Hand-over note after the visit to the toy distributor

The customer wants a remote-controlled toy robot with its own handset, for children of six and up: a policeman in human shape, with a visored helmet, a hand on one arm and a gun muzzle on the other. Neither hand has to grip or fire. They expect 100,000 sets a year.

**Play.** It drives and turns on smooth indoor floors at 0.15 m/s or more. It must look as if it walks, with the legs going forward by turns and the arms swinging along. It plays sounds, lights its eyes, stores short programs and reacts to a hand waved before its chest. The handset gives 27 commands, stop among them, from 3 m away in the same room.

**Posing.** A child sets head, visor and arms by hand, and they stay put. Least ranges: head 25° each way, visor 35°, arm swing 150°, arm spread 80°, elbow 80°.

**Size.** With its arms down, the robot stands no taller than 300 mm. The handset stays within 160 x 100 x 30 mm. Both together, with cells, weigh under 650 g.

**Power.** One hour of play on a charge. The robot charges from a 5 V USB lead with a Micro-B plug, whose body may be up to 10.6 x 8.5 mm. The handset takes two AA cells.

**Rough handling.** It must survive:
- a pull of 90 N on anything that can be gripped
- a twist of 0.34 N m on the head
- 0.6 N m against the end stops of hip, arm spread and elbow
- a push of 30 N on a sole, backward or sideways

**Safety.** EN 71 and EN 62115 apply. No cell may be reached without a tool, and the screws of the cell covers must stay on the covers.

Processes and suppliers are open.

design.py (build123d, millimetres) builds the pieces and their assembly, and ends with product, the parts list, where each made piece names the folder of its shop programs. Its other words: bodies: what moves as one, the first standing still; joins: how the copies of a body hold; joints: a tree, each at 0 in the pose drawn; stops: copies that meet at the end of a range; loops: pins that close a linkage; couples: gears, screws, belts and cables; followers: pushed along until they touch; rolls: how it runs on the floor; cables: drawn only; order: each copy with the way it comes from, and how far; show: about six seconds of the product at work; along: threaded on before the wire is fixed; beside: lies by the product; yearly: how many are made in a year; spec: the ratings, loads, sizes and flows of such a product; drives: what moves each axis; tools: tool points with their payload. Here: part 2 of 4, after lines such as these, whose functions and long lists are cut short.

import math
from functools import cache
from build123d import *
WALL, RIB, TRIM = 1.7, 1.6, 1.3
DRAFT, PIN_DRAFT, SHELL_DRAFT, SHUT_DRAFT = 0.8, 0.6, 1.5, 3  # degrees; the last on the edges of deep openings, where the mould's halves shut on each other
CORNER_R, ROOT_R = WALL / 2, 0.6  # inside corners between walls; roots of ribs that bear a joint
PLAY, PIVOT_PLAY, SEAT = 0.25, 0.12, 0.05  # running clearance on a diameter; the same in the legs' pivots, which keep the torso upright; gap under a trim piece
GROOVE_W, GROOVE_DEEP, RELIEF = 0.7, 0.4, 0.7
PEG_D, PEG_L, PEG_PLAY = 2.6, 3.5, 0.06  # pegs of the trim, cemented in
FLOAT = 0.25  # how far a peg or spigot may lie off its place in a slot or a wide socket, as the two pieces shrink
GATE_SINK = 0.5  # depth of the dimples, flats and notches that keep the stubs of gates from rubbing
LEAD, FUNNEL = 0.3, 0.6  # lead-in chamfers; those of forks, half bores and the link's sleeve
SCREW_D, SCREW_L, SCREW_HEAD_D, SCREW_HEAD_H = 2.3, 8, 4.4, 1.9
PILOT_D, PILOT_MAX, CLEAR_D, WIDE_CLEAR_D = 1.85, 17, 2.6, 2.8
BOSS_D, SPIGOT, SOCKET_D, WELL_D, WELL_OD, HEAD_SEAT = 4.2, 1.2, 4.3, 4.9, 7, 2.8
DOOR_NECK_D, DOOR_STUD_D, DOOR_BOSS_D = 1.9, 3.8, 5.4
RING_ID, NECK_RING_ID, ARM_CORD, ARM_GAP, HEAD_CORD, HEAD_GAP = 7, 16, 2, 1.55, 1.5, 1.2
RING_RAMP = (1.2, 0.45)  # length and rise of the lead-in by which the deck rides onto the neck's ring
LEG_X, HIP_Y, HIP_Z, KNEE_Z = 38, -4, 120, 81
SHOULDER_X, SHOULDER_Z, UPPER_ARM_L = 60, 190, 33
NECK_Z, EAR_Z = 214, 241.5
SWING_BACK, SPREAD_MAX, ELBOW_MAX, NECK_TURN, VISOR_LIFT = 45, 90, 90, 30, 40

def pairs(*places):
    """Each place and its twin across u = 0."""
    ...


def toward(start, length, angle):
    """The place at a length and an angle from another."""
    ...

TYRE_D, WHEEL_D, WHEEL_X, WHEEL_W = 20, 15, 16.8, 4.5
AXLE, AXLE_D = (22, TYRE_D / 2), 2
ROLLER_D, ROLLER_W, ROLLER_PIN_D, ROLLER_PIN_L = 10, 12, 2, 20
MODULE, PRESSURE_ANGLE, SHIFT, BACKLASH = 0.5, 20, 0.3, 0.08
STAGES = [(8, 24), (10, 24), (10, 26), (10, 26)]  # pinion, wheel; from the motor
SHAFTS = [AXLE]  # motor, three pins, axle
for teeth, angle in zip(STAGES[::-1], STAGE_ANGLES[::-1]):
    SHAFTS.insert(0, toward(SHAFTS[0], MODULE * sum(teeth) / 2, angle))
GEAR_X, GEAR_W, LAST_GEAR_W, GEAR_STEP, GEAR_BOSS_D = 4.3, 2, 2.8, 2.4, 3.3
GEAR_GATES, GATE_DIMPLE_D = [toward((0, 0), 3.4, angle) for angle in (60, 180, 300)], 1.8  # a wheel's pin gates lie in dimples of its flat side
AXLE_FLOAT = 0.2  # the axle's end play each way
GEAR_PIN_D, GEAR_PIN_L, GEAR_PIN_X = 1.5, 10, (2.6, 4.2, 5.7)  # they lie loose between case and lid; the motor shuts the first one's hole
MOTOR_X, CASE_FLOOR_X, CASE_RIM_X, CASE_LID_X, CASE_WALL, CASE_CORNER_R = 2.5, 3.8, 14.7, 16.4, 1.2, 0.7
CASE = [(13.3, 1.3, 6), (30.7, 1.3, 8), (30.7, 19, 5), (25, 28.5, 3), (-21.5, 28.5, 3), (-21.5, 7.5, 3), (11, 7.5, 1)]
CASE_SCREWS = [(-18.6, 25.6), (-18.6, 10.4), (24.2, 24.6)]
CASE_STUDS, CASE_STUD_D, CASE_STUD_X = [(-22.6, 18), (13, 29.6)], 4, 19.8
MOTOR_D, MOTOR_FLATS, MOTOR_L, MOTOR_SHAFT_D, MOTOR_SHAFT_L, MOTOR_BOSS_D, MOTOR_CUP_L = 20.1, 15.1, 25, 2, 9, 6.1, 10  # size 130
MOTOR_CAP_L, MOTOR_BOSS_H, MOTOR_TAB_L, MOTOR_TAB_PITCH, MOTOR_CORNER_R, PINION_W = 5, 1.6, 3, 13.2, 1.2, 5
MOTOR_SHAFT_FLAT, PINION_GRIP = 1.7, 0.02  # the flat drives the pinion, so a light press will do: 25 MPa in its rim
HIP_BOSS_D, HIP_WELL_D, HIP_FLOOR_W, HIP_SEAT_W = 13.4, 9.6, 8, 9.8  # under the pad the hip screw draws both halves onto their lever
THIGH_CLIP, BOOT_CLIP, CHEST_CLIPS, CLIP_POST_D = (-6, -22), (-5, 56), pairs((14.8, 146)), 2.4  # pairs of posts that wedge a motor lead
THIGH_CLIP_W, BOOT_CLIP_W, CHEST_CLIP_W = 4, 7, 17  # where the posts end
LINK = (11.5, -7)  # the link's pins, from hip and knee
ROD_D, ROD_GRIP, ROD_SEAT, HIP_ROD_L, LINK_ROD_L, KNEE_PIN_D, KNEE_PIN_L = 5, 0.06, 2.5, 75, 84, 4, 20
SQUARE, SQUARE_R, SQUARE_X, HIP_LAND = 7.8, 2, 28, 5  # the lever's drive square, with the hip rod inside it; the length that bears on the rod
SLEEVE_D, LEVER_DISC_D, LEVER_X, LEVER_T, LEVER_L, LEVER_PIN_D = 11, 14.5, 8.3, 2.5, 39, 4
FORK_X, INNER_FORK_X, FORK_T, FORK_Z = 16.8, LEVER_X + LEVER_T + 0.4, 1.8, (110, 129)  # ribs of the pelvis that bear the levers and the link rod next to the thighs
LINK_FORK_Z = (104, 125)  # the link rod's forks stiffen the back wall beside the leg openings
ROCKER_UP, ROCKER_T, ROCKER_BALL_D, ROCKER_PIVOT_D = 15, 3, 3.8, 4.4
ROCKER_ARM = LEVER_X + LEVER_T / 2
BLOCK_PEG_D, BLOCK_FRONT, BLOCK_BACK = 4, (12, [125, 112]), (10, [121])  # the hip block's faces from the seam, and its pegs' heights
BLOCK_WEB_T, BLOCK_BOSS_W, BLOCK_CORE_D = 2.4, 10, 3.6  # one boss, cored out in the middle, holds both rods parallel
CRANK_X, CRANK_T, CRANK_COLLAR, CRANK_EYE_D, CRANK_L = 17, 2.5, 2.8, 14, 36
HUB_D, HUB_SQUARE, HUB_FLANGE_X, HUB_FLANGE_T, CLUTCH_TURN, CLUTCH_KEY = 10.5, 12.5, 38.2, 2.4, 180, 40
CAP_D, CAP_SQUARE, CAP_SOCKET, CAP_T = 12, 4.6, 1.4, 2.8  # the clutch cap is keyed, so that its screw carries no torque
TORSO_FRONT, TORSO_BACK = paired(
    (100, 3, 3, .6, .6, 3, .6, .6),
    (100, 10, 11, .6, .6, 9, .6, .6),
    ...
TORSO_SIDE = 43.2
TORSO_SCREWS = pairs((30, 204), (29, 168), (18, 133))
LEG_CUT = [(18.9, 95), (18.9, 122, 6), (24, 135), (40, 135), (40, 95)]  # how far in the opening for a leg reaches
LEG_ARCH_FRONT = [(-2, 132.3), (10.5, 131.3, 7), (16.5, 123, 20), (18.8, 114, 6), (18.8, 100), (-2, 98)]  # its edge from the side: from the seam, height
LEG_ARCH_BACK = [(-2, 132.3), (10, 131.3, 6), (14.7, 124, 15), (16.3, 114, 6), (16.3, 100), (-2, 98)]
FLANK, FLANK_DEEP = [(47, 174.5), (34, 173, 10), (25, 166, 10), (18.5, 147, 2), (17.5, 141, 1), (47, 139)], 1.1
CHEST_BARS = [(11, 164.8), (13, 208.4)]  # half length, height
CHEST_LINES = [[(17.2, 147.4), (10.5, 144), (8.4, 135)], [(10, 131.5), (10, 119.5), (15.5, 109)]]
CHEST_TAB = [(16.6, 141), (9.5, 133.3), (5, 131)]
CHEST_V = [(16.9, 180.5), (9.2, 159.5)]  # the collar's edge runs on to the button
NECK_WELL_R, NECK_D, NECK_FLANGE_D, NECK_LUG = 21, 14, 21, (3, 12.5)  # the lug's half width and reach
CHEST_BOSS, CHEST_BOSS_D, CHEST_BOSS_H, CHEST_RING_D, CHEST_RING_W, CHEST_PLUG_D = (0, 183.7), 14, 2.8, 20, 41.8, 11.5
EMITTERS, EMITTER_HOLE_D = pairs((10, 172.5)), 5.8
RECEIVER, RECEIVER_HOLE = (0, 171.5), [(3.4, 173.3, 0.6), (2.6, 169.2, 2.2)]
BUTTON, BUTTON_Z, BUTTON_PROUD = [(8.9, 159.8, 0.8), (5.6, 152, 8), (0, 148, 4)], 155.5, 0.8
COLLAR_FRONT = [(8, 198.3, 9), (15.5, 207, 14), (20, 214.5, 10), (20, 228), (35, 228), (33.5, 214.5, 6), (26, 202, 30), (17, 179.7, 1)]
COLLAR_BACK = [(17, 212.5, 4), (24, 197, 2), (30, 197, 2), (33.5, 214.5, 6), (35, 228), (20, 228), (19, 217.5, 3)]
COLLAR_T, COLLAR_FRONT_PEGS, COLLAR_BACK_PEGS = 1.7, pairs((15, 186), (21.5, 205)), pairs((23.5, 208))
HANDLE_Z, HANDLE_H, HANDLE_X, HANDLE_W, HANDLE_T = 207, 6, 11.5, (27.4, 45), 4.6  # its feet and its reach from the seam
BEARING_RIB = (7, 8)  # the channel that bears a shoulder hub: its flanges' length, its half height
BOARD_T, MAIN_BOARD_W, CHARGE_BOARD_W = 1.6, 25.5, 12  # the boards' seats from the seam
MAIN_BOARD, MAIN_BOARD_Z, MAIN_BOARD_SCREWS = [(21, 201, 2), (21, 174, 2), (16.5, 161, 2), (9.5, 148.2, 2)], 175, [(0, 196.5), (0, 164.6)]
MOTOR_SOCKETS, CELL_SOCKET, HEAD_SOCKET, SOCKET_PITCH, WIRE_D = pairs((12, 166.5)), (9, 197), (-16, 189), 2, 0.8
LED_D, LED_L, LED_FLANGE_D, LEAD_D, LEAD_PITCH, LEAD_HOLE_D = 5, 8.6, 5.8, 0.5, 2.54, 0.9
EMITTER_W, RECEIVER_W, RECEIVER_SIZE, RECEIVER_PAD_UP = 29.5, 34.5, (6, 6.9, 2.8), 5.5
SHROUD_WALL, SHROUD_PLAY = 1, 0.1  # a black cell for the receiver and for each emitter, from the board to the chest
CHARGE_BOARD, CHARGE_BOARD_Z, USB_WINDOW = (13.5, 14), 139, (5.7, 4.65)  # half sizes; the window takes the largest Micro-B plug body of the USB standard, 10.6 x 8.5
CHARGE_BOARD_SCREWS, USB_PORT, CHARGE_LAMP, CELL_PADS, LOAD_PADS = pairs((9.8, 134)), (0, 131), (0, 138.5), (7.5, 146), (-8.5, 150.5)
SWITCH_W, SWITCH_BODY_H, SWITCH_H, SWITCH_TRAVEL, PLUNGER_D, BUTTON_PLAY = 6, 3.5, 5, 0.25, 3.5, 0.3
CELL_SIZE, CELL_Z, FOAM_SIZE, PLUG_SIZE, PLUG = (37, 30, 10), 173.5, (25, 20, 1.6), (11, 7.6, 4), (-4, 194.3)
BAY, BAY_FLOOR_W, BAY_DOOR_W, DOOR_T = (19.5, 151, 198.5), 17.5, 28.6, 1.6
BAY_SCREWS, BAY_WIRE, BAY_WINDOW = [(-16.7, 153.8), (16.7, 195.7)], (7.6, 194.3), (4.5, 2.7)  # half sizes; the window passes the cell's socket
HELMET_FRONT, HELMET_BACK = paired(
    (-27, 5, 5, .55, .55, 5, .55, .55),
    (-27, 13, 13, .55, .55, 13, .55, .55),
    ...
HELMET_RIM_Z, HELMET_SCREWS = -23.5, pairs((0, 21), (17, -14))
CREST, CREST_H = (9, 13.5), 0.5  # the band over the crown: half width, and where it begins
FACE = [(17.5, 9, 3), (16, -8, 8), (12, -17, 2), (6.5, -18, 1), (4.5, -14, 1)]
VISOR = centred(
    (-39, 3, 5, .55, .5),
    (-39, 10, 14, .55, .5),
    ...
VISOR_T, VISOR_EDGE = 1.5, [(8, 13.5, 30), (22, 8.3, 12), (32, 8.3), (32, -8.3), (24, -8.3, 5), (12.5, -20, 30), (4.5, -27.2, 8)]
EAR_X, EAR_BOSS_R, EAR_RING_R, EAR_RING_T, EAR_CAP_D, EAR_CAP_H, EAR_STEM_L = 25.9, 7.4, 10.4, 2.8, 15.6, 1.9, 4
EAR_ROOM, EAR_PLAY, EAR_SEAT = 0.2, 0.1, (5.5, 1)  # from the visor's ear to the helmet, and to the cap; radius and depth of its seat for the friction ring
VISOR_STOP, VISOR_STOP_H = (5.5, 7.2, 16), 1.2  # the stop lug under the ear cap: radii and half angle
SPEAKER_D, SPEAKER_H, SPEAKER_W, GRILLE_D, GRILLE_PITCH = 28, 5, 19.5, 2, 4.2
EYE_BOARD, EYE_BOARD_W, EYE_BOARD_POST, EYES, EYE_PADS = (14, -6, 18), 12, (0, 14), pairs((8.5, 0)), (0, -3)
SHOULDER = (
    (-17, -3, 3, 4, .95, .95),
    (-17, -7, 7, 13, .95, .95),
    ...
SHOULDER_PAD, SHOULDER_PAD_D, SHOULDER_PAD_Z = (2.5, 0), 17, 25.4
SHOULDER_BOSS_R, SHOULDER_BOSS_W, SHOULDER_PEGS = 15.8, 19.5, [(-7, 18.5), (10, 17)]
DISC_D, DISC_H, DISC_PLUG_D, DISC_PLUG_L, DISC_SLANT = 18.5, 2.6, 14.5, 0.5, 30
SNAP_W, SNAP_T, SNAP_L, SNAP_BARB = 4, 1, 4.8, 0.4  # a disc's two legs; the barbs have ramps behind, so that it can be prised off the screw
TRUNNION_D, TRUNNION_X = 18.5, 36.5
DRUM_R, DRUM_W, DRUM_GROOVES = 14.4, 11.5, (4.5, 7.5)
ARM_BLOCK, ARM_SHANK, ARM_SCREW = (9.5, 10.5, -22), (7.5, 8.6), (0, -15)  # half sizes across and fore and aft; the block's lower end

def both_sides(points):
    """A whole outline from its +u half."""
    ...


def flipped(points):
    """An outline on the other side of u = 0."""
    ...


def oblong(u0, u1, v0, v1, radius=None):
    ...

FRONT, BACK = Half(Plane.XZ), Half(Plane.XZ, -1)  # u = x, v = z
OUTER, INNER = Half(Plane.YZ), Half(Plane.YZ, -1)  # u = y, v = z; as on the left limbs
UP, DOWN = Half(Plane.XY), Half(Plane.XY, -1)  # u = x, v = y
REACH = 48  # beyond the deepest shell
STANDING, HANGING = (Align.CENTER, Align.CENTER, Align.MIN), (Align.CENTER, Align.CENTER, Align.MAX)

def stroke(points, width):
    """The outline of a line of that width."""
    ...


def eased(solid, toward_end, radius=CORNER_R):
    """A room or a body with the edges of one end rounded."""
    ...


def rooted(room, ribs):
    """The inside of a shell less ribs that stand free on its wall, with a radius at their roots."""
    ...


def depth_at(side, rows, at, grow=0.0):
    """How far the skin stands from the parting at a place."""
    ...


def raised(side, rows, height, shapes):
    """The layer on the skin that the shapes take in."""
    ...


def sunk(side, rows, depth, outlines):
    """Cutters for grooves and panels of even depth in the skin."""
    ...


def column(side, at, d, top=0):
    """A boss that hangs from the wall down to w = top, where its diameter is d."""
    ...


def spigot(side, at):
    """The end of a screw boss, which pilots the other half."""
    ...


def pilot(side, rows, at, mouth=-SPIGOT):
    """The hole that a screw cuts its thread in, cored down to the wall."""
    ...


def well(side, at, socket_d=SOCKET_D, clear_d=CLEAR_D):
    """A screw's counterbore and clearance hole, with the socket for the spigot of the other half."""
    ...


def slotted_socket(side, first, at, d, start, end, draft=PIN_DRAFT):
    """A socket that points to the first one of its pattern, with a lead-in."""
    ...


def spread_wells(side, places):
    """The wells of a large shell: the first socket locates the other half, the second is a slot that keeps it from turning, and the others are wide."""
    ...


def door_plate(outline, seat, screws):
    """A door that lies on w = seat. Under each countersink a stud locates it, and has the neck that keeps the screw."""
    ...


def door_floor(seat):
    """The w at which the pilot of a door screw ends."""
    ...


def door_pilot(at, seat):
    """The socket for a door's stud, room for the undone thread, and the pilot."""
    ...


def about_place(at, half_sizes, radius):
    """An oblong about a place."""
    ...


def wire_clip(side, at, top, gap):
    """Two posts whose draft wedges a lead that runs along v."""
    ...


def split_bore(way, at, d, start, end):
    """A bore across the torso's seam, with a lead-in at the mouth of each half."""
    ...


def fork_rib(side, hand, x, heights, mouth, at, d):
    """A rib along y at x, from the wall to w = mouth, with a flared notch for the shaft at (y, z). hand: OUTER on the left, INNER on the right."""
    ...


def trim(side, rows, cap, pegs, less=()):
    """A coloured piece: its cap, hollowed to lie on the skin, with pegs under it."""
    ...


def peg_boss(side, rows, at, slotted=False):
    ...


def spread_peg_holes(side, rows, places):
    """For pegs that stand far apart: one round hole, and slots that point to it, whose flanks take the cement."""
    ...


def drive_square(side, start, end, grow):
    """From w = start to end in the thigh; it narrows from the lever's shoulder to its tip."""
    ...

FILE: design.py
# ---------------------------------------------------------------- foot drives


def gear_outline(teeth, shift):
    """Involute teeth about the origin, one of them on +x."""
    angle, pitch = math.radians(PRESSURE_ANGLE), MODULE * teeth / 2
    base, root, tip = pitch * math.cos(angle), pitch - MODULE * (1.25 - shift), pitch + MODULE * (1 + shift - 0.1 * (shift > 0))
    thickness = MODULE * (math.pi / 2 + 2 * shift * math.tan(angle)) - BACKLASH

    def flank(r, tooth, way):
        roll = math.acos(min(base / r, 1))
        half = thickness / (2 * pitch) + math.tan(angle) - angle - math.tan(roll) + roll
        return toward((0, 0), r, 360 * tooth / teeth + way * math.degrees(half))

    radii, edges = [max(base, root), (max(base, root) + tip) / 2, tip], []
    for tooth in range(teeth):
        edges += [Edge.make_three_point_arc(*(flank(r, tooth, way) for r in radii)) for way in (-1, 1)]
        edges += [Edge.make_line(flank(tip, tooth, -1), flank(tip, tooth, 1)), Edge.make_line(flank(root, tooth, 1), flank(root, tooth + 1, -1))]
        if root < base:
            edges += [Edge.make_line(flank(root, tooth, way), flank(base, tooth, way)) for way in (-1, 1)]
    return Face(Wire(edges))


def gear(layers, bore, hub=None):
    """Layers of (teeth, shift, z from, z to) on one bore; a hub is (diameter, z from, z to)."""
    low, high = min(part[-2] for part in layers + [hub or layers[0]]), max(part[-1] for part in layers + [hub or layers[0]])
    with BuildPart() as wheel:
        for teeth, shift, start, end in layers:
            with BuildSketch(Plane.XY.offset(start)):
                add(gear_outline(teeth, shift))
            extrude(amount=end - start)
        if hub:
            add(UP.pin((0, 0), *hub, 0))
        add(UP.pin((0, 0), bore, low, high, 0, lead=0.15), mode=Mode.SUBTRACT)
    return wheel.part


def gate_dimples(side, face):
    """In a wheel's flat side, which lies at w = face."""
    return [side.pin(at, GATE_DIMPLE_D, face, face - GATE_SINK, 15) for at in GEAR_GATES]


def compound_gear(stage, width):
    """width: that of the wheel which its pinion drives."""
    with BuildPart() as wheel:
        add(gear([(STAGES[stage][1], -SHIFT, 0, GEAR_W), (STAGES[stage + 1][0], SHIFT, GEAR_W, GEAR_STEP + width + 0.2)], GEAR_PIN_D + 0.15))
        add(gate_dimples(DOWN, 0), mode=Mode.SUBTRACT)
    return wheel.part


def shaft_flat(start, end):
    """What the flat takes off the motor's shaft, along z."""
    return UP.prism(oblong(MOTOR_SHAFT_FLAT - MOTOR_SHAFT_D / 2, MOTOR_SHAFT_D / 2 + 0.1, -0.9, 0.9), start, end, draft=0)


def make_motor_pinion():
    with BuildPart() as pinion:
        add(gear([(STAGES[0][0], SHIFT, 0, PINION_W)], MOTOR_SHAFT_D - PINION_GRIP))
        add(shaft_flat(LEAD, PINION_W))
    return pinion.part


def make_gear_24_10():
    return compound_gear(0, GEAR_W)


def make_gear_26_10():
    return compound_gear(2, LAST_GEAR_W)


def make_axle_gear():
    with BuildPart() as wheel:
        add(gear([(STAGES[3][1], -SHIFT, 0, LAST_GEAR_W)], AXLE_D - 0.06, (3.7, -3, LAST_GEAR_W)))
        add(gate_dimples(UP, LAST_GEAR_W), mode=Mode.SUBTRACT)
    return wheel.part


def motor_outline(grow=0.0):
    with BuildSketch() as outline:
        Circle(MOTOR_D / 2 + grow)
        Rectangle(2 * MOTOR_D, MOTOR_FLATS + 2 * grow, mode=Mode.INTERSECT)
        fillet(outline.vertices().filter_by(lambda corner: abs(corner.Y) > 1), MOTOR_CORNER_R + grow)
    return outline.sketch


def make_gear_case():
    cup_end, cup, tube_end = MOTOR_X - MOTOR_CUP_L, Plane.YZ.offset(MOTOR_X) * Pos(*SHAFTS[0]), AXLE_FLOAT - WHEEL_X
    posts = [OUTER.pin(at, BOSS_D, CASE_RIM_X, 0, -PIN_DRAFT) for at in CASE_SCREWS]
    posts += [OUTER.pin(at, GEAR_BOSS_D, GEAR_X + i * GEAR_STEP - 0.15, 0, -PIN_DRAFT) for i, at in enumerate(SHAFTS[1:4])]
    posts += [OUTER.pin(AXLE, AXLE_D + 2.8, GEAR_X + 3 * GEAR_STEP - 3.2, 0, -PIN_DRAFT)]
    with BuildPart() as case:
        add(eased(OUTER.prism(CASE, CASE_RIM_X, MOTOR_X, draft=PIN_DRAFT), INNER.pull, CASE_CORNER_R))
        add([OUTER.pin(at, CASE_STUD_D + 0.7, CASE_RIM_X, -CASE_STUD_X + 3.5, 0.55) for at in CASE_STUDS])
        add([OUTER.pin(at, CASE_STUD_D - 0.06, way * CASE_STUD_X, way * CASE_RIM_X, -PIN_DRAFT, lead=-LEAD) for at in CASE_STUDS for way in (1, -1)])
        add(OUTER.pin(AXLE, AXLE_D + 3, MOTOR_X, tube_end))  # axle tube; a wheel runs on its end, which keeps the axle gear off the lid
        with BuildSketch(cup):
            add(motor_outline(CASE_WALL + 0.2))
        extrude(amount=cup_end - MOTOR_X, taper=PIN_DRAFT)
        with BuildSketch(cup):
            add(motor_outline(-0.03))  # grips the can
        add(eased(extrude(amount=cup_end - MOTOR_X, taper=-0.55, mode=Mode.PRIVATE).solid(), OUTER.pull, CASE_CORNER_R), mode=Mode.SUBTRACT)
        add(eased(OUTER.prism(CASE, CASE_RIM_X, CASE_FLOOR_X, grow=-CASE_WALL, draft=PIN_DRAFT), INNER.pull, CASE_CORNER_R).cut(*posts), mode=Mode.SUBTRACT)
        holes = [OUTER.pin(SHAFTS[0], MOTOR_BOSS_D + 0.1, 0, GEAR_X, 0), OUTER.pin(AXLE, AXLE_D + PLAY, tube_end, -CASE_LID_X + 3, 0, lead=LEAD)]
        holes += [OUTER.pin(AXLE, AXLE_D + PLAY, -CASE_LID_X + 3, CASE_RIM_X, -0.55)]
        holes += [OUTER.pin(at, GEAR_PIN_D + 0.05, x - 0.1, CASE_RIM_X, 0) for at, x in zip(SHAFTS[1:4], GEAR_PIN_X)]
        holes += [OUTER.pin(at, PILOT_D, CASE_RIM_X, CASE_FLOOR_X, lead=0.15) for at in CASE_SCREWS]
        add(holes, mode=Mode.SUBTRACT)
    return case.part


def make_gear_case_lid():
    with BuildPart() as lid:
        add(OUTER.prism(CASE, CASE_RIM_X, CASE_LID_X))
        add([OUTER.pin(at, GEAR_BOSS_D, CASE_RIM_X, GEAR_X + (i + 1) * GEAR_STEP + GEAR_W + 0.35, 0) for i, at in enumerate(SHAFTS[1:3])])
        add(OUTER.pin(SHAFTS[0], BOSS_D, CASE_RIM_X, GEAR_X + PINION_W + 0.4))  # keeps the pinion on its shaft
        holes = [OUTER.pin(at, GEAR_PIN_D + 0.05, 0, x + GEAR_PIN_L + 0.1, 0) for at, x in zip(SHAFTS[1:4], GEAR_PIN_X)]
        holes += [OUTER.pin(SHAFTS[0], MOTOR_SHAFT_D + 0.5, 0, CASE_RIM_X, 0)]
        holes += [OUTER.pin(at, CLEAR_D, CASE_RIM_X, CASE_LID_X, 0) for at in CASE_SCREWS]
        holes += [OUTER.pin(AXLE, AXLE_D + 0.15, CASE_RIM_X, CASE_LID_X, 0, lead=LEAD)]
        holes += [OUTER.pin(at, CASE_STUD_D + 0.2, CASE_RIM_X, CASE_LID_X, 0) for at in CASE_STUDS]
        add(holes, mode=Mode.SUBTRACT)
    return lid.part


def make_wheel():
    r, web = WHEEL_D / 2, 1.6
    with BuildPart() as wheel:
        with BuildSketch(Plane.XZ):
            Polygon((0, 0), (r + 1, 0), (r + 1, 0.9), (r + 0.05, 0.9), (r, WHEEL_W - LEAD), (r - LEAD, WHEEL_W), (r - 1.4, WHEEL_W), (r - 1.5, web), (2.5, web), (2.4, WHEEL_W), (0, WHEEL_W), align=None)
        revolve(axis=Axis.Z)
        add(UP.pin((0, 0), AXLE_D - 0.06, 0, WHEEL_W, 0, lead=LEAD), mode=Mode.SUBTRACT)
    return wheel.part


def make_tyre():
    with BuildPart() as tyre:
        with BuildSketch(Plane.XY.offset(0.9)):
            Circle(TYRE_D / 2)
            Circle(WHEEL_D / 2 - 0.35, mode=Mode.SUBTRACT)  # stretched on the wheel
        extrude(amount=WHEEL_W - 0.9)
        fillet(tyre.edges().filter_by(GeomType.CIRCLE).group_by(SortBy.RADIUS)[-1], 0.6)
    return tyre.part


def make_roller():
    r, half = ROLLER_D / 2, ROLLER_W / 2
    with BuildPart() as roller:
        with BuildSketch(Plane.XZ):
            Polygon((1.1, 0), (r, 0), (r - 0.1, half - 1), (r - 0.4, half - 0.5), (3.8, half - 0.5), (3.7, 1.5), (2.4, 1.5), (2.3, half), (1.4, half), (1.16, half - LEAD), align=None)
            mirror(about=Plane.XZ)
        revolve(axis=Axis.Z)
    return roller.part


def steel_pin(d, length):
    """From z = 0 to its length, with chamfered ends."""
    with BuildPart() as pin:
        Cylinder(d / 2, length, align=STANDING)
        chamfer(pin.edges().filter_by(GeomType.CIRCLE), d / 10)
    return pin.part


AXLE_L = 2 * (WHEEL_X + WHEEL_W)


def make_axle():
    return steel_pin(AXLE_D, AXLE_L)  # knurled under wheels and gear


def make_hip_rod():
    return steel_pin(ROD_D, HIP_ROD_L)  # knurled in the hip block


def make_link_rod():
    return steel_pin(ROD_D, LINK_ROD_L)  # knurled in the hip block


# ---------------------------------------------------------------- linkage

HIP, LINK_HIP, SWING = (HIP_Y, HIP_Z), (HIP_Y + LINK[0], HIP_Z + LINK[1]), (0, SHOULDER_Z)
ROCKER_Z = HIP_Z + ROCKER_UP
ROCKER_TOP = ROCKER_Z + ROCKER_T / 2 + 0.2
CRANK_FACE_X = CRANK_X + CRANK_T


def make_hip_block():
    (front, front_pegs), (back, back_pegs) = BLOCK_FRONT, BLOCK_BACK
    web = [(-front, 108.5, 1), (back, 107.5, 2), (back, 123.5, 1), (0, 128.5, 1), (-front, 128.5, 1)]
    seat, r, end = ROCKER_Z - ROCKER_T / 2, (ROD_D - ROD_GRIP) / 2, LEVER_X - 0.3
    bore = [(0, 0), (r, 0), (r, ROD_SEAT), (r + 0.06, end - LEAD), (r + LEAD, end), (0, end)]  # the middle grips the rod
    angle, half = math.degrees(math.atan2(LINK[1], LINK[0])), BLOCK_BOSS_W / 2
    boss = [(*corner, half - 0.05) for corner in stroke([toward(HIP, -half, angle), toward(LINK_HIP, half, angle)], BLOCK_BOSS_W)]
    with BuildPart() as block:
        for side in (OUTER, INNER):
            add([side.prism(web, 0, BLOCK_WEB_T / 2, draft=0), side.prism(boss, 0, end)])
            add(side.pin(toward(HIP, math.hypot(*LINK) / 2, angle), BLOCK_CORE_D, end, BLOCK_WEB_T / 2), mode=Mode.SUBTRACT)
        add([FRONT.pin((0, z), BLOCK_PEG_D, front + 3, front - 2, 0, lead=-LEAD) for z in front_pegs])
        add([BACK.pin((0, z), BLOCK_PEG_D, back + 3, back - 2, 0, lead=-LEAD) for z in back_pegs])
        add([UP.pin((0, HIP_Y), 7, HIP_Z + 1, seat, 0), UP.pin((0, HIP_Y), ROCKER_PIVOT_D, ROCKER_TOP, seat, 0, lead=-LEAD)])
        add([side.turned(at, bore) for side in (OUTER, INNER) for at in (HIP, LINK_HIP)], mode=Mode.SUBTRACT)
        add(rocker_pilot(), mode=Mode.SUBTRACT)
    return block.part


def rocker_pilot():
    return UP.pin((0, HIP_Y), PILOT_D, ROCKER_TOP, HIP_Z + 5, lead=0.15)


def make_rocker():
    with BuildPart() as rocker:
        Cylinder(4, ROCKER_T)
        for side in (OUTER, INNER):
            for w, half_width, half_height in ((1.5, 3.5, ROCKER_T / 2 - 0.05), (ROCKER_ARM, 1.2, 1.15)):
                with BuildSketch(side.level(w)):
                    Ellipse(half_width, half_height)
            loft()
        with Locations(Location((ROCKER_ARM, 0, 0), (0, 90, 0)), Location((-ROCKER_ARM, 0, 0), (0, 90, 0))):
            Sphere(ROCKER_BALL_D / 2)
        add(UP.pin((0, 0), ROCKER_PIVOT_D + PLAY, -ROCKER_T / 2, ROCKER_T / 2, 0, lead=0.2), mode=Mode.SUBTRACT)
    return rocker.part


def lever_bore():
    """It has draft up to the land at its far end."""
    r, end = (ROD_D + PIVOT_PLAY) / 2, HIP_ROD_L / 2 + 0.3
    mouth = r + (end - HIP_LAND - LEVER_X) * math.tan(math.radians(0.55))
    return OUTER.turned((0, 0), [(0, LEVER_X), (mouth + FUNNEL, LEVER_X), (mouth, LEVER_X + FUNNEL), (r, end - HIP_LAND), (r, end), (0, end)])


def rocker_slot():
    """With a lead-in for the rocker's ball."""
    half = ROCKER_BALL_D / 2 + 0.1
    slot = oblong(-half, half, ROCKER_UP - 2.6, ROCKER_UP + 3, 0.8)
    return OUTER.prism(slot, LEVER_X, LEVER_X + LEVER_T, draft=0).fuse(OUTER.prism(slot, LEVER_X, LEVER_X + FUNNEL, grow=FUNNEL * 0.9, draft=45))


def make_hip_lever():
    """About the hip axis: the thigh's trunnion, the rocker's slot, and the pin that rocks the arm."""
    face, tip = LEVER_X + LEVER_T, HIP_FLOOR_W - 0.1
    with BuildPart() as lever:
        add(OUTER.prism(both_sides([(3.2, LEVER_L + 3.2, 3), (4.4, ROCKER_UP + 4, 5), (4.4, 0)]), LEVER_X, face))
        add([OUTER.pin((0, 0), LEVER_DISC_D, LEVER_X, face), OUTER.pin((0, 0), SLEEVE_D, face, SQUARE_X)])
        add(Pos(LEG_X, 0, 0) * drive_square(OUTER, SQUARE_X - LEG_X, tip, -0.02))
        add(OUTER.pin((0, LEVER_L), LEVER_PIN_D, CRANK_FACE_X + 0.8, face, -0.5, lead=-LEAD))
        add([rocker_slot(), lever_bore(), OUTER.pin((0, 0), PILOT_D, LEG_X + tip, HIP_ROD_L / 2, lead=0.15)], mode=Mode.SUBTRACT)
    return lever.part


def sector(side, inner, outer, start, end, low, high):
    """A part of a ring about the origin, between two angles from +u and from w = low to high."""
    angles = start, (start + end) / 2, end
    arcs = [Edge.make_three_point_arc(*(side.at(*toward((0, 0), r, a), low) for a in angles)) for r in (inner, outer)]
    return Solid.extrude(Face(Wire([*arcs, *(Edge.make_line(arcs[0] @ t, arcs[1] @ t) for t in (0, 1))])), side.pull * (high - low))


def make_arm_crank():
    """About the shoulder axis, hanging: it slips on the hub when the arm is posed, as far as its key lets it."""
    half, collar = LEVER_PIN_D / 2 + 0.2, CRANK_FACE_X + CRANK_COLLAR
    with BuildPart() as crank:
        add(OUTER.prism(both_sides([(5.5, 0), (3.4, -20, 10), (4.4, -27, 5), (4.4, -CRANK_L, 1)]), CRANK_X, CRANK_FACE_X))
        add(OUTER.pin((0, 0), CRANK_EYE_D, CRANK_X, collar))
        add([OUTER.prism(oblong(-half, half, -CRANK_L - 3, -28.5, 2), CRANK_X, CRANK_FACE_X, draft=0), OUTER.pin((0, 0), HUB_D + PLAY, CRANK_FACE_X, collar, 0)], mode=Mode.SUBTRACT)
        add(sector(OUTER, 3, 6, 270 - CLUTCH_KEY / 2, 270 + CLUTCH_KEY / 2, CRANK_FACE_X, collar - 0.3))
        add(OUTER.pin((0, 0), RING_ID + PLAY, CRANK_X, collar, 0), mode=Mode.SUBTRACT)
    return crank.part


def hub_core():
    return OUTER.pin((0, 0), HUB_D - 4, HUB_FLANGE_X + HUB_FLANGE_T, CRANK_FACE_X + CRANK_COLLAR + 2)

def make_shoulder_hub():
    """About the shoulder axis; its recess for the crank's key lies about the diagonal of its square."""
    half, end, reach = HUB_SQUARE / 2, CRANK_X - ARM_GAP, (CLUTCH_TURN + CLUTCH_KEY) / 2
    with BuildPart() as hub:
        add(OUTER.prism(oblong(-half, half, -half, half, 3), HUB_FLANGE_X, HUB_FLANGE_X + HUB_FLANGE_T, draft=0))
        add(OUTER.pin((0, 0), HUB_D, CRANK_FACE_X, HUB_FLANGE_X, -0.5, lead=-0.2))
        add(sector(OUTER, 3, 7, 315 - reach, 315 + reach, CRANK_FACE_X, CRANK_FACE_X + CRANK_COLLAR), mode=Mode.SUBTRACT)
        add(OUTER.pin((0, 0), RING_ID, end, CRANK_FACE_X + CRANK_COLLAR + 0.5, 0, lead=-0.2))
        add(OUTER.prism(cap_square(), end, end - CAP_SOCKET))
        add([hub_core(), OUTER.pin((0, 0), PILOT_D, end - CAP_SOCKET, end + 10, lead=0.15)], mode=Mode.SUBTRACT)
    return hub.part


def cap_square():
    return oblong(-CAP_SQUARE / 2, CAP_SQUARE / 2, -CAP_SQUARE / 2, CAP_SQUARE / 2, 0.6)


def make_clutch_cap():
    """Its friction face on z = 0."""
    with BuildPart() as cap:
        add(UP.turned((0, 0), [(CLEAR_D / 2, 0), (CAP_D / 2, 0), (CAP_D / 2 - 0.05, 1.5), (CAP_D / 2 - 2, CAP_T), (CLEAR_D / 2, CAP_T)]))
        add(UP.prism(cap_square(), 0, CAP_SOCKET, grow=0.06), mode=Mode.SUBTRACT)
    return cap.part


# ---------------------------------------------------------------- torso


def neck_well(side):
    r = NECK_WELL_R
    return side.wedge(UP.turned((0, 0), [(0, NECK_Z - 1), (r - 0.4, NECK_Z - 1), (r + 5, NECK_Z + 12), (0, NECK_Z + 12)]), -40, 40, NECK_Z, NECK_Z + 20)


def neck_deck(side):
    r = NECK_WELL_R + WALL
    return side.prism(both_sides([(r - 0.6, NECK_Z - WALL), (r + 5, NECK_Z + 12)]), 0, REACH, draft=-PIN_DRAFT)


def torso_room(side, rows):
    """The inside of a half, with a radius where the neck's deck meets the wall."""
    room = side.skin(rows, -WALL).cut(neck_deck(side)).solid()
    return room.fillet(CORNER_R, [edge for edge in room.faces().sort_by(SortBy.AREA)[-1].edges() if (edge @ 0.5).Z > NECK_Z - 2 * WALL])


def bay(grow=0.0, top=REACH):
    return eased(BACK.prism(oblong(-BAY[0], BAY[0], BAY[1], BAY[2], 2), BAY_FLOOR_W - grow, top, grow=grow, draft=-DRAFT), FRONT.pull, CORNER_R + grow / 2)


def door_outline():
    return oblong(-BAY[0] - 1, BAY[0] + 1, BAY[1] - 1, BAY[2] + 1, 3)


def leg_openings(side):
    """They are cut from the side, square through the wall, so that their edges are blunt."""
    edge = [(side.pull.Y * w, *rest) for w, *rest in (LEG_ARCH_FRONT if side is FRONT else LEG_ARCH_BACK)]
    return [side.prism(outline, -1, 30, draft=SHUT_DRAFT) & way.prism(edge, 0, REACH, draft=0) for outline, way in ((LEG_CUT, OUTER), (flipped(LEG_CUT), INNER))]


def torso_openings(side):
    """The openings along the seam, for neck, legs and shoulders."""
    r, under, (run, rise) = (NECK_D + PLAY) / 2, NECK_Z - WALL, RING_RAMP
    bore = UP.turned((0, 0), [(0, under - 2), (r + 1.5 * run, under - 2), (r + 1.5 * run, under - rise / 2), (r, under + rise), (r, NECK_Z + 1), (0, NECK_Z + 1)])
    ramp = OUTER.prism(both_sides([(0, under + rise), (1.5 * run, under - rise / 2), (1.5 * run, under - 1)]), -NECK_FLANGE_D / 2, NECK_FLANGE_D / 2, draft=0)
    openings = [neck_well(side), bore, ramp, *leg_openings(side)]
    return openings + [split_bore(way, SWING, TRUNNION_D + PLAY, TRUNNION_X - 1, TORSO_SIDE + 2) for way in (OUTER, INNER)]


def chest_windows():
    windows = [FRONT.pin(at, EMITTER_HOLE_D, 30, 44, 0) for at in EMITTERS]
    return windows + [FRONT.prism(both_sides(RECEIVER_HOLE), 30, 44, draft=0), FRONT.prism(both_sides(BUTTON), 27, 42, grow=0.2, draft=0)]


def chest_relief():
    """Behind the seat of the chest boss."""
    return FRONT.pin(CHEST_BOSS, CHEST_PLUG_D + 0.3, CHEST_RING_W - 2.8, 33, -DRAFT)


def charge_windows():
    return [BACK.prism(about_place(USB_PORT, USB_WINDOW, 1), 18, 26, draft=0), BACK.pin(CHARGE_LAMP, 2, 18, 26, 0)]


def lever_forks():
    """In the front half; they bear the hip levers and keep the legs on."""
    return [fork_rib(FRONT, hand, x, FORK_Z, 0, HIP, SLEEVE_D + PIVOT_PLAY) for hand in (OUTER, INNER) for x in (INNER_FORK_X, FORK_X)]


def shoulder_bearings(side):
    """Two channels, each with half a bore for a shoulder hub."""
    x, (length, half) = CRANK_FACE_X + CRANK_COLLAR + 0.5, BEARING_RIB
    channel = [(x, half, CORNER_R), (x + length, half, 0.5), (x + length, half - RIB + 0.2, 0.5), (x + RIB - 0.2, half - RIB + 0.2, WALL)]
    bearing = [(u, SHOULDER_Z + v, *rest) for u, v, *rest in channel] + [(u, SHOULDER_Z - v, *rest) for u, v, *rest in channel[::-1]]
    return [side.prism(outline, 0, REACH, draft=-0.5).cut(split_bore(way, SWING, HUB_D + PLAY + 0.15, 15, 32)) for outline, way in ((bearing, OUTER), (flipped(bearing), INNER))]


def torso_ribs(side, rows, pegs, block):
    """Sockets for the hip block and the collar. Forks in the back half bear the link rod."""
    if side is FRONT:
        x, middle, radius = INNER_FORK_X, sum(block[1]) / 2, CORNER_R + 0.2
        quarter = [(0.6, block[1][0] - middle), (0.6, 0.6, radius), (x, 0.6, radius), (x, 2.5), (x + 1, 2.5)]  # of the cross that ties the sockets to the inner forks
        half_cross = [(u, middle + v, *rest) for u, v, *rest in quarter] + [(u, middle - v, *rest) for u, v, *rest in quarter[::-1]]
        ribs = [side.prism(both_sides(half_cross), block[0] + 0.3, REACH, draft=-0.5)]
    else:
        ribs = [fork_rib(side, hand, FORK_X, LINK_FORK_Z, 3, LINK_HIP, ROD_D + PIVOT_PLAY) for hand in (OUTER, INNER)]
    return ribs + [column(side, (0, z), BLOCK_PEG_D + 2.2, block[0] + 0.05) for z in block[1]] + [peg_boss(side, rows, at, slotted=at != pegs[0]) for at in pegs]


def block_sockets(side, rows, block):
    return [side.pin((0, z), BLOCK_PEG_D + 0.15, block[0], depth_at(side, rows, (0, z)) - WALL, lead=LEAD) for z in block[1]]


def shoulder_pads(side):
    r = TRUNNION_D / 2 + 2.6
    pads = [way.turned(SWING, [(0, 37), (r, 37), (r, TORSO_SIDE - 0.6), (r - 1, TORSO_SIDE + 0.4), (0, TORSO_SIDE + 0.4)]) for way in (OUTER, INNER)]
    return [side.wedge(pad, -TORSO_SIDE, TORSO_SIDE, 0, 300) for pad in pads]


def make_torso_front():
    side, rows, r = FRONT, TORSO_FRONT, CHEST_RING_D / 2
    lines = [[(-half, z), (half, z)] for half, z in CHEST_BARS] + CHEST_LINES + [flipped(line) for line in CHEST_LINES]
    flanks = [FLANK, flipped(FLANK)]
    ribs = torso_ribs(side, rows, COLLAR_FRONT_PEGS, BLOCK_FRONT) + [column(side, at, BOSS_D) for at in TORSO_SCREWS]
    ribs += [column(side, at, BOSS_D, MAIN_BOARD_W) for at in MAIN_BOARD_SCREWS] + [post for at in CHEST_CLIPS for post in wire_clip(side, at, CHEST_CLIP_W, 1.25 * WIRE_D)]
    lining = Compound([side.prism(outline, -1, REACH, grow=1.5, draft=-PIN_DRAFT) for outline in flanks]).cut(side.skin(rows, -WALL - FLANK_DEEP + 0.2))
    with BuildPart() as front:
        add(side.skin(rows))
        add(sunk(side, rows, FLANK_DEEP, flanks), mode=Mode.SUBTRACT)
        add(sunk(side, rows, GROOVE_DEEP, [stroke(line, 0.3) for line in lines]), mode=Mode.SUBTRACT)
        add(sunk(side, rows, GROOVE_DEEP + 0.1, [stroke(line, 0.4) for line in (both_sides(CHEST_TAB), CHEST_V, flipped(CHEST_V))]), mode=Mode.SUBTRACT)
        add([side.turned(CHEST_BOSS, [(0, 34), (r + 0.1, 34), (r, CHEST_RING_W - 1), (r - 1.6, CHEST_RING_W), (0, CHEST_RING_W)]), *shoulder_pads(side)])
        add(rooted(torso_room(side, rows), lever_forks() + shoulder_bearings(side)).cut(lining).cut(*ribs), mode=Mode.SUBTRACT)
        add([spigot(side, at) for at in TORSO_SCREWS])
        holes = [pilot(side, rows, at) for at in TORSO_SCREWS] + [pilot(side, rows, at, MAIN_BOARD_W) for at in MAIN_BOARD_SCREWS]
        holes += spread_peg_holes(side, rows, COLLAR_FRONT_PEGS) + [side.pin(CHEST_BOSS, CHEST_PLUG_D + PEG_PLAY, CHEST_RING_W, 33, 0, lead=LEAD)]
        add(holes + [chest_relief()] + block_sockets(side, rows, BLOCK_FRONT) + torso_openings(side) + chest_windows(), mode=Mode.SUBTRACT)
    return front.part


def handle_seats():
    """Flats for the heads of the handle's screws."""
    return [BACK.pin(at, SCREW_HEAD_D + 0.3, HANDLE_W[0] - HEAD_SEAT, HANDLE_W[0] - 5, 0) for at in pairs((HANDLE_X, HANDLE_Z))]


def make_torso_back():
    side, rows = BACK, TORSO_BACK
    stop = NECK_LUG[1] * math.sin(math.radians(NECK_TURN)) + NECK_LUG[0] * math.cos(math.radians(NECK_TURN)) + 0.05
    neck_stop, feet = oblong(stop, stop + 1.9, NECK_Z - 4.3, NECK_Z - 1), pairs((HANDLE_X, HANDLE_Z))
    ribs = torso_ribs(side, rows, COLLAR_BACK_PEGS, BLOCK_BACK) + [column(side, at, WELL_OD) for at in TORSO_SCREWS] + [bay(WALL), *shoulder_bearings(side)]
    ribs += [side.prism(outline, 7, REACH, draft=-0.5) for outline in (neck_stop, flipped(neck_stop))]
    ribs += [column(side, at, BOSS_D, CHARGE_BOARD_W) for at in CHARGE_BOARD_SCREWS] + [column(side, at, 5.2, HANDLE_W[0] - HEAD_SEAT) for at in feet]
    ribs += [column(side, at, DOOR_BOSS_D, door_floor(BAY_DOOR_W) - 1.2) for at in BAY_SCREWS]
    cell_top = CELL_Z + CELL_SIZE[1] / 2
    fence = side.prism(oblong(PLUG[0] - 7, PLUG[0] + 7, cell_top + 0.5, cell_top + 1.6, 0.5), BAY_DOOR_W - 0.2, BAY_FLOOR_W - 1, draft=-0.5)  # between cell and plug
    with BuildPart() as back:
        add(side.skin(rows))
        add([side.prism(door_outline(), 15, BAY_DOOR_W + DOOR_T, grow=1.5), *(side.pin(at, 6.4, 22, HANDLE_W[0]) for at in feet), *shoulder_pads(side)])
        add(torso_room(side, rows).cut(*ribs), mode=Mode.SUBTRACT)
        add(bay().cut(fence, *(side.pin(at, BOSS_D + 2.5, BAY_DOOR_W + 1, BAY_FLOOR_W - 2.5, -PIN_DRAFT) for at in BAY_SCREWS)), mode=Mode.SUBTRACT)
        holes = [side.prism(door_outline(), BAY_DOOR_W, REACH, grow=0.15, draft=-DRAFT), side.prism(about_place(BAY_WIRE, BAY_WINDOW, 1), BAY_FLOOR_W - 4.5, BAY_FLOOR_W + 1.5, draft=0)]
        holes += [door_pilot(at, BAY_DOOR_W) for at in BAY_SCREWS] + [side.pin(at, CLEAR_D, 20, 32, 0) for at in feet] + handle_seats()
        holes += spread_wells(side, TORSO_SCREWS) + [pilot(side, rows, at, CHARGE_BOARD_W) for at in CHARGE_BOARD_SCREWS]
        holes += spread_peg_holes(side, rows, COLLAR_BACK_PEGS)
        add(holes + block_sockets(side, rows, BLOCK_BACK) + torso_openings(side) + charge_windows(), mode=Mode.SUBTRACT)
    return back.part


def collar(side, rows, outline, pegs, less=()):
    cap = side.skin(rows, SEAT + COLLAR_T) & side.prism(both_sides(outline), -1, REACH, grow=0.3, draft=PIN_DRAFT)
    return trim(side, rows, cap, pegs, [neck_well(side), *less])


def make_collar_front():
    return collar(FRONT, TORSO_FRONT, COLLAR_FRONT, COLLAR_FRONT_PEGS, [FRONT.pin(CHEST_BOSS, CHEST_RING_D + 0.5, 30, REACH, -PIN_DRAFT)])


def make_collar_back():
    return collar(BACK, TORSO_BACK, COLLAR_BACK, COLLAR_BACK_PEGS, [BACK.pin(at, WELL_D + 0.8, 10, REACH, -PIN_DRAFT) for at in TORSO_SCREWS[:2]])


def domed_cap(d, height, plug_d, plug_l, wall=1.3):
    """A hollow cap that stands on z = 0, with its plug below; the plug's last 3 mm grip, and have no draft."""
    r, plug, rim, lean = d / 2, plug_d / 2, 1, math.tan(math.radians(DRAFT))
    shank = [(plug, 3 - plug_l), (plug + (plug_l - 3) * lean, 0)] if plug_l > 3 else [(plug, 0)]
    with BuildPart() as cap:
        with BuildSketch(Plane.XZ):
            with BuildLine():
                Polyline((0, height - 1.6), (plug - wall, 0), (plug - wall + plug_l * lean, -plug_l), (plug - LEAD, -plug_l), (plug, LEAD - plug_l), *shank, (r, 0), (r - 0.05, rim))
                TangentArc((0, height), (r - 0.05, rim), tangent=(1, 0))
                Line((0, height), (0, height - 1.6))
            make_face()
        revolve(axis=Axis.Z)
    return cap.part


def make_chest_boss():
    return domed_cap(CHEST_BOSS_D, CHEST_BOSS_H, CHEST_PLUG_D, 3)


def make_power_button():
    side, rows, outline = FRONT, TORSO_FRONT, both_sides(BUTTON)
    with BuildPart() as button:
        add(side.skin(rows, BUTTON_PROUD) & side.prism(outline, 27, 42, grow=0.12, draft=PIN_DRAFT))
        add(side.skin(rows, -WALL - 0.03) & side.prism(outline, 27, 42, grow=1.3))  # flange
        add(side.skin(rows, -WALL - 1.1), mode=Mode.SUBTRACT)
        add(side.pin((0, BUTTON_Z), 3.5, MAIN_BOARD_W + SWITCH_H + BUTTON_PLAY, 35.5, -DRAFT))
    return button.part


def shroud_cells(less, start, end, draft):
    """The cells of the two emitters and of the receiver with its leads, each less wide by that much a side."""
    (x, z), (width, height, _), grow = RECEIVER, RECEIVER_SIZE, SHROUD_PLAY + SHROUD_WALL - less
    box = FRONT.prism(oblong(x - width / 2, x + width / 2, z - height / 2, z + RECEIVER_PAD_UP + LEAD_HOLE_D / 2), start, end, grow, draft)
    return [*(FRONT.pin(at, LED_FLANGE_D + 2 * grow, start, end, draft) for at in EMITTERS), box]


def make_sensor_shroud():
    """It stands on the main board. The floors of its cells seat the emitters and the receiver, which are soldered through them."""
    (x, z), seats = EMITTERS[0], (EMITTER_W, EMITTER_W, RECEIVER_W)
    with BuildPart() as shroud:
        add(shroud_cells(-0.3, MAIN_BOARD_W, 41, 0.55))
        add(FRONT.prism(oblong(-x, x, z - 2, z + 2), MAIN_BOARD_W, 41, draft=0.55))
        add(FRONT.skin(TORSO_FRONT, -WALL - SEAT), mode=Mode.INTERSECT)
        for i, seat in enumerate(seats):
            add([shroud_cells(SHROUD_WALL, seat, 42, -0.55)[i], shroud_cells(SHROUD_WALL, MAIN_BOARD_W, seat - 1.2, 0.55)[i]], mode=Mode.SUBTRACT)
        add([FRONT.pin(at, 1, MAIN_BOARD_W, 36, 0) for at in sensor_leads()], mode=Mode.SUBTRACT)
        add([FRONT.pin(at, BOSS_D + 0.5, MAIN_BOARD_W, 42, -PIN_DRAFT) for at in MAIN_BOARD_SCREWS], mode=Mode.SUBTRACT)
        add(FRONT.pin(CHEST_BOSS, CHEST_PLUG_D + 0.3, CHEST_RING_W - 3.2, 42, 0), mode=Mode.SUBTRACT)
    return shroud.part


def handle_opening():
    (foot, top), inner = HANDLE_W, HANDLE_X - HANDLE_T / 2
    lean = (top - 3.5 - foot + 1) * math.tan(math.radians(SHUT_DRAFT))
    return UP.prism(both_sides([(inner, foot - 1), (inner - lean, top - 3.5, 3)]), HANDLE_Z - HANDLE_H, HANDLE_Z + HANDLE_H, draft=0)


def make_handle():
    (foot, top), outer, low, high = HANDLE_W, HANDLE_X + HANDLE_T / 2, HANDLE_Z - HANDLE_H / 2, HANDLE_Z + HANDLE_H / 2
    with BuildPart() as handle:
        add(BACK.prism(oblong(-outer, outer, low, high, 1.5), foot, top + 1))
        add(UP.prism(both_sides([(outer + 0.5, foot - 1), (outer - 0.4, top, 6)]), low - 1, high + 1, draft=0), mode=Mode.INTERSECT)
        add([handle_opening(), *(BACK.pin(at, PILOT_D, foot, foot + 9, lead=0.15) for at in pairs((HANDLE_X, HANDLE_Z)))], mode=Mode.SUBTRACT)
    return handle.part


def make_battery_door():
    return door_plate(door_outline(), BAY_DOOR_W, BAY_SCREWS)


# ---------------------------------------------------------------- head

DECK_TOP, DECK_UNDER = NECK_Z - EAR_Z, NECK_Z - EAR_Z - WALL
VISOR_X = EAR_X + EAR_ROOM
EAR_CAP_X = VISOR_X + EAR_RING_T + EAR_PLAY


def neck(side):
    """Collar, tube and flange, with the step that centres the friction ring."""
    flange = DECK_UNDER - HEAD_GAP
    discs = [(NECK_D + 3, DECK_TOP, DECK_TOP + 1.5), (NECK_FLANGE_D, flange - WALL, flange), (NECK_RING_ID, flange - 1, flange + HEAD_GAP - 0.3)]
    return [side.only(UP.pin((0, 0), NECK_D, flange - 1, DECK_TOP + 1, 0)), *(side.wedge(UP.pin((0, 0), d, low - 1, high + 1, 0), -20, 20, low, high) for d, low, high in discs)]


def neck_bore(grow=0.0):
    return UP.pin((0, 0), NECK_D - 2 * WALL + 2 * grow, DECK_UNDER - 4, DECK_TOP + 4, 0)


def helmet_rim(side, rows):
    return sunk(side, rows, GROOVE_DEEP, [oblong(-30, 30, HELMET_RIM_Z, HELMET_RIM_Z + 0.4)])


def helmet_crest(side, rows):
    return raised(side, rows, CREST_H, [side.prism(oblong(-CREST[0], CREST[0], CREST[1], 32), -1, 32)])


def ear_socket(way):
    """The cap's stem bottoms in it, which sets the squeeze of the ring."""
    return way.pin((0, 0), RING_ID + PEG_PLAY, EAR_X, EAR_X - EAR_STEM_L, 0, lead=LEAD)


def face_window():
    return FRONT.prism(both_sides(FACE), 5, 32, grow=0.15, draft=PIN_DRAFT)


def make_helmet_front():
    side, rows, (inner, outer, half), r = FRONT, HELMET_FRONT, VISOR_STOP, RING_ID / 2 + 1.5
    floor = EAR_X - EAR_STEM_L - 1.4
    ear = oblong(floor - 0.7, EAR_X + 3, -r, r)
    posts = [column(side, at, BOSS_D) for at in HELMET_SCREWS] + [column(side, EYE_BOARD_POST, BOSS_D, EYE_BOARD_W)]
    posts += [side.prism(outline, 0, REACH, draft=-PIN_DRAFT) for outline in (ear, flipped(ear))]
    with BuildPart() as front:
        add(side.skin(rows))
        add(helmet_rim(side, rows), mode=Mode.SUBTRACT)
        add([*neck(side), *helmet_crest(side, rows)])
        add(side.skin(rows, -WALL).cut(*posts), mode=Mode.SUBTRACT)
        add([spigot(side, at) for at in HELMET_SCREWS])
        for way in (OUTER, INNER):
            add(way.turned((0, 0), [(0, floor - 0.6), (r - 0.2, floor + 0.2), (r - 0.2, EAR_X - 3.5), (EAR_BOSS_R, EAR_X - 3), (EAR_BOSS_R, EAR_X), (0, EAR_X)]))
            add(sector(way, inner, outer, -half, half, EAR_X, VISOR_X + VISOR_STOP_H))
        holes = [pilot(side, rows, at) for at in HELMET_SCREWS] + [pilot(side, rows, EYE_BOARD_POST, EYE_BOARD_W)]
        add(holes + [neck_bore(), face_window(), ear_socket(OUTER), ear_socket(INNER)], mode=Mode.SUBTRACT)
    return front.part


def grille():
    places = [((i + j / 2) * GRILLE_PITCH, j * GRILLE_PITCH * math.sqrt(3) / 2) for i in range(-4, 5) for j in range(-3, 4)]
    return [BACK.pin(at, GRILLE_D, SPEAKER_W + 1, 32, 0) for at in places if math.hypot(*at) < 2.7 * GRILLE_PITCH]


def helmet_back_openings():
    return [neck_bore(), *(way.pin((0, 0), 2 * EAR_BOSS_R + 0.2, EAR_X + 2, 18, 0) for way in (OUTER, INNER))]


def make_helmet_back():
    side, rows, r, flange = BACK, HELMET_BACK, SPEAKER_D / 2, DECK_UNDER - HEAD_GAP
    seat = side.turned((0, 0), [(r - 1.2, SPEAKER_W), (r + 0.1, SPEAKER_W), (r + 0.15, SPEAKER_W - 1.8), (r + 1.3, SPEAKER_W - 1.8), (r + 1.5, 30), (r - 1.4, 30)])
    with BuildPart() as back:
        add(side.skin(rows))
        add(helmet_rim(side, rows), mode=Mode.SUBTRACT)
        add([*neck(side), *helmet_crest(side, rows), side.prism(oblong(-NECK_LUG[0], NECK_LUG[0], flange - WALL + 0.2, flange - 0.2), NECK_LUG[1], NECK_D / 2, draft=-PIN_DRAFT)])
        add(side.skin(rows, -WALL).cut(seat, *(column(side, at, WELL_OD) for at in HELMET_SCREWS)), mode=Mode.SUBTRACT)
        add([well(side, at) for at in HELMET_SCREWS] + helmet_back_openings() + grille(), mode=Mode.SUBTRACT)
    return back.part


def make_face_plate():
    side, rows, outline = FRONT, HELMET_FRONT, both_sides(FACE)
    with BuildPart() as face:
        add(side.skin(rows, -0.1) & side.prism(outline, 5, 32, draft=PIN_DRAFT))
        add(side.skin(rows, -WALL - SEAT) & side.prism(outline, 5, 32, grow=1.3) & side.prism(oblong(-13, 13, -30, 30), 5, 32))  # flange
        add(side.skin(rows, -WALL - TRIM - SEAT), mode=Mode.SUBTRACT)
    return face.part


def visor_holes(way):
    """The pivot, the seat of its friction ring, and the slot whose ends stop the visor on the helmet's lug."""
    (inner, outer, half), top = VISOR_STOP, VISOR_X + EAR_RING_T
    slot = sector(way, inner - 0.2, outer + 0.2, -half - 0.3, half + VISOR_LIFT + 0.3, VISOR_X - 0.5, top)
    return [slot, way.pin((0, 0), RING_ID + PLAY + 0.1, VISOR_X - 0.5, top, 0), way.pin((0, 0), 2 * EAR_SEAT[0], top - EAR_SEAT[1], top, 0)]


def visor_entry(way):
    """The channel by which the lug enters its slot."""
    return way.prism(oblong(VISOR_STOP[1] - 0.4, EAR_RING_R + 1, -2.1, 2.1), VISOR_X - 1, VISOR_X + VISOR_STOP_H + 0.2, draft=0)


def visor_gap():
    """The room between the ears, with draft."""
    lean = math.tan(math.radians(PIN_DRAFT))
    return UP.prism(both_sides([(VISOR_X + 15 * lean, 15), (VISOR_X - 7.6 * lean, -7.6)]), -15, 15, draft=0)


def make_visor():
    r, top = EAR_RING_R, VISOR_X + EAR_RING_T
    with BuildPart() as visor:
        add(FRONT.skin(VISOR) & FRONT.prism(both_sides(VISOR_EDGE), -1, 42, grow=0.25, draft=PIN_DRAFT))
        add(FRONT.skin(VISOR, -VISOR_T), mode=Mode.SUBTRACT)
        add([way.turned((0, 0), [(0, VISOR_X - 0.2), (r, VISOR_X - 0.2), (r, top - 1.3), (r - 2, top), (0, top)]) for way in (OUTER, INNER)])
        add(visor_gap(), mode=Mode.SUBTRACT)
        for way in (OUTER, INNER):
            add([*visor_holes(way), visor_entry(way)], mode=Mode.SUBTRACT)
    return visor.part


def make_ear_cap():
    return domed_cap(EAR_CAP_D, EAR_CAP_H, RING_ID, EAR_CAP_X - EAR_X + EAR_STEM_L, 1.6)


# ---------------------------------------------------------------- arms


def shoulder_opening(side):
    """Its two edges stop the upper arm: hanging, and straight out."""
    edge, fore, _ = ARM_BLOCK
    return side.opening(oblong(-edge, 25, -25, edge, 1), DRUM_W + 0.3, fore)


def hub_pocket(side):
    """For the hub's flange, with notches for the stub of its gate: over the left hub, and beside the right one."""
    start, half, notch = HUB_FLANGE_X - SHOULDER_X, HUB_SQUARE / 2 + 0.1, 1.3
    rooms = [((-half, half), half), ((0, half + GATE_SINK), notch), ((-notch, notch), half + GATE_SINK)]
    pockets = [side.prism(oblong(start - 0.1, start + HUB_FLANGE_T + 0.1, *heights), -1, deep, draft=PIN_DRAFT) for heights, deep in rooms]
    return [*pockets, OUTER.pin((0, 0), HUB_D + 0.5, TRUNNION_X - SHOULDER_X - 1, -12, 0)]


def shoulder_boss(side):
    r, w = SHOULDER_BOSS_R, SHOULDER_BOSS_W
    return side.turned((0, 0), [(0, 8), (r, 8), (r - 0.3, w - 3.5), (r - 4, w - 0.3), (r - 5, w), (0, w)])


def disc_socket(side):
    return side.pin((0, 0), DISC_PLUG_D + 0.1, SHOULDER_BOSS_W, SHOULDER_BOSS_W - 2.4, 0, lead=0.15)


def disc_seat(side):
    return side.seat((0, 0), SHOULDER_BOSS_W) * Rot(0, 0, -side.way * DISC_SLANT)


def snap_windows(side):
    """For each leg of the disc a window, and the ledge behind it."""
    r, half = DISC_PLUG_D / 2, SNAP_W / 2 + 0.25
    window = DOWN.prism(oblong(r - SNAP_T - SNAP_BARB - 0.25, r + 0.08, -half, half), SNAP_L + 2, 0, draft=PIN_DRAFT)
    ledge = DOWN.prism(oblong(r - 1, r + 1, -half, half), SNAP_L + 2, SNAP_L - 0.1, draft=PIN_DRAFT)
    return [disc_seat(side) * Rot(0, 0, turn) * window.fuse(ledge) for turn in (0, 180)]


def shoulder_shell(side):
    """The back one takes the screw, the front one the friction ring; the right shoulder is the same, turned about."""
    screwed = side is BACK
    posts = [side.pin((0, 0), WELL_OD, DRUM_W + 2, 0, 0.5) if not screwed else column(side, (0, 0), WELL_OD - 0.2), column(side, (0, 0), RING_ID + 2 * ARM_CORD, DRUM_W + (0 if screwed else ARM_GAP))]
    posts += [column(side, at, PEG_D + 2.2 + (2 * FLOAT if screwed else 0)) for at in SHOULDER_PEGS]
    with BuildPart() as shell:
        add(side.skin(SHOULDER))
        add([shoulder_boss(side), side.wedge(OUTER.pin((0, 0), TRUNNION_D, TRUNNION_X - SHOULDER_X - 1, -14.5, 0), TRUNNION_X - SHOULDER_X, 0, -20, 20)])
        add(side.wedge(UP.pin(SHOULDER_PAD, SHOULDER_PAD_D, 20, SHOULDER_PAD_Z + 1, 0), -20, 20, 0, SHOULDER_PAD_Z))
        add(shoulder_opening(side).cut(*posts), mode=Mode.SUBTRACT)
        add(side.skin(SHOULDER, -WALL).cut(*posts), mode=Mode.SUBTRACT)
        add([disc_socket(side), *snap_windows(side), *hub_pocket(side)], mode=Mode.SUBTRACT)
        if screwed:
            add([well(side, (0, 0)), *(slotted_socket(side, (0, 0), at, PEG_D + 0.1, 0, 9) for at in SHOULDER_PEGS)], mode=Mode.SUBTRACT)
        else:
            add([spigot(side, (0, 0)), *(side.pin(at, PEG_D, -2.5, 0, 0, lead=-LEAD) for at in SHOULDER_PEGS)])
            add(side.pin((0, 0), PILOT_D, -SPIGOT, 15, lead=0.15), mode=Mode.SUBTRACT)
    return shell.part


def make_shoulder_boss_shell():
    return shoulder_shell(FRONT)


def make_shoulder_screw_shell():
    return shoulder_shell(BACK)

def make_shoulder_disc():
    r, tip = DISC_PLUG_D / 2 - 0.05, -SNAP_L - 1.5
    with BuildPart() as disc:
        add(domed_cap(DISC_D, DISC_H, DISC_PLUG_D, DISC_PLUG_L))
        slot = UP.prism(oblong(-0.4, 0.4, -DISC_D, DISC_D), 0, DISC_H + 1, draft=0)
        add(slot.cut(Pos(0, 0, -GROOVE_DEEP) * domed_cap(DISC_D + 0.2, DISC_H, DISC_PLUG_D, DISC_PLUG_L), UP.pin((0, 0), DISC_D - 2, -1, 1.1, 0)), mode=Mode.SUBTRACT)
        with BuildSketch(Plane.XZ):
            Polygon((r - SNAP_T - 0.08, 0), (r - SNAP_T + 0.01, tip), (r - 0.2, tip), (r + 0.1 + SNAP_BARB, -SNAP_L - 0.4), (r + 0.1 + SNAP_BARB, -SNAP_L - 0.25), (r, 0.1 - SNAP_L), (r, 0), align=None)
            mirror(about=Plane.YZ)
        extrude(amount=SNAP_W / 2, both=True)
    return disc.part


ELBOW = (0, -UPPER_ARM_L)


def drum(side, less=0.0):
    r, w = DRUM_R - less, DRUM_W - less
    grooves = [] if less else [spot for y in DRUM_GROOVES for spot in ((r, y - 0.6), (r - 0.5, y - 0.3), (r - 0.5, y + 0.3), (r, y + 0.6))]
    half = [*grooves, (r, w - 2.2), (r - 2, w + 0.5), (0, w + 0.5)]
    return side.wedge(BACK.turned((0, 0), [(radius, -y) for radius, y in half[::-1]] + half), -w, w, -20, 20)
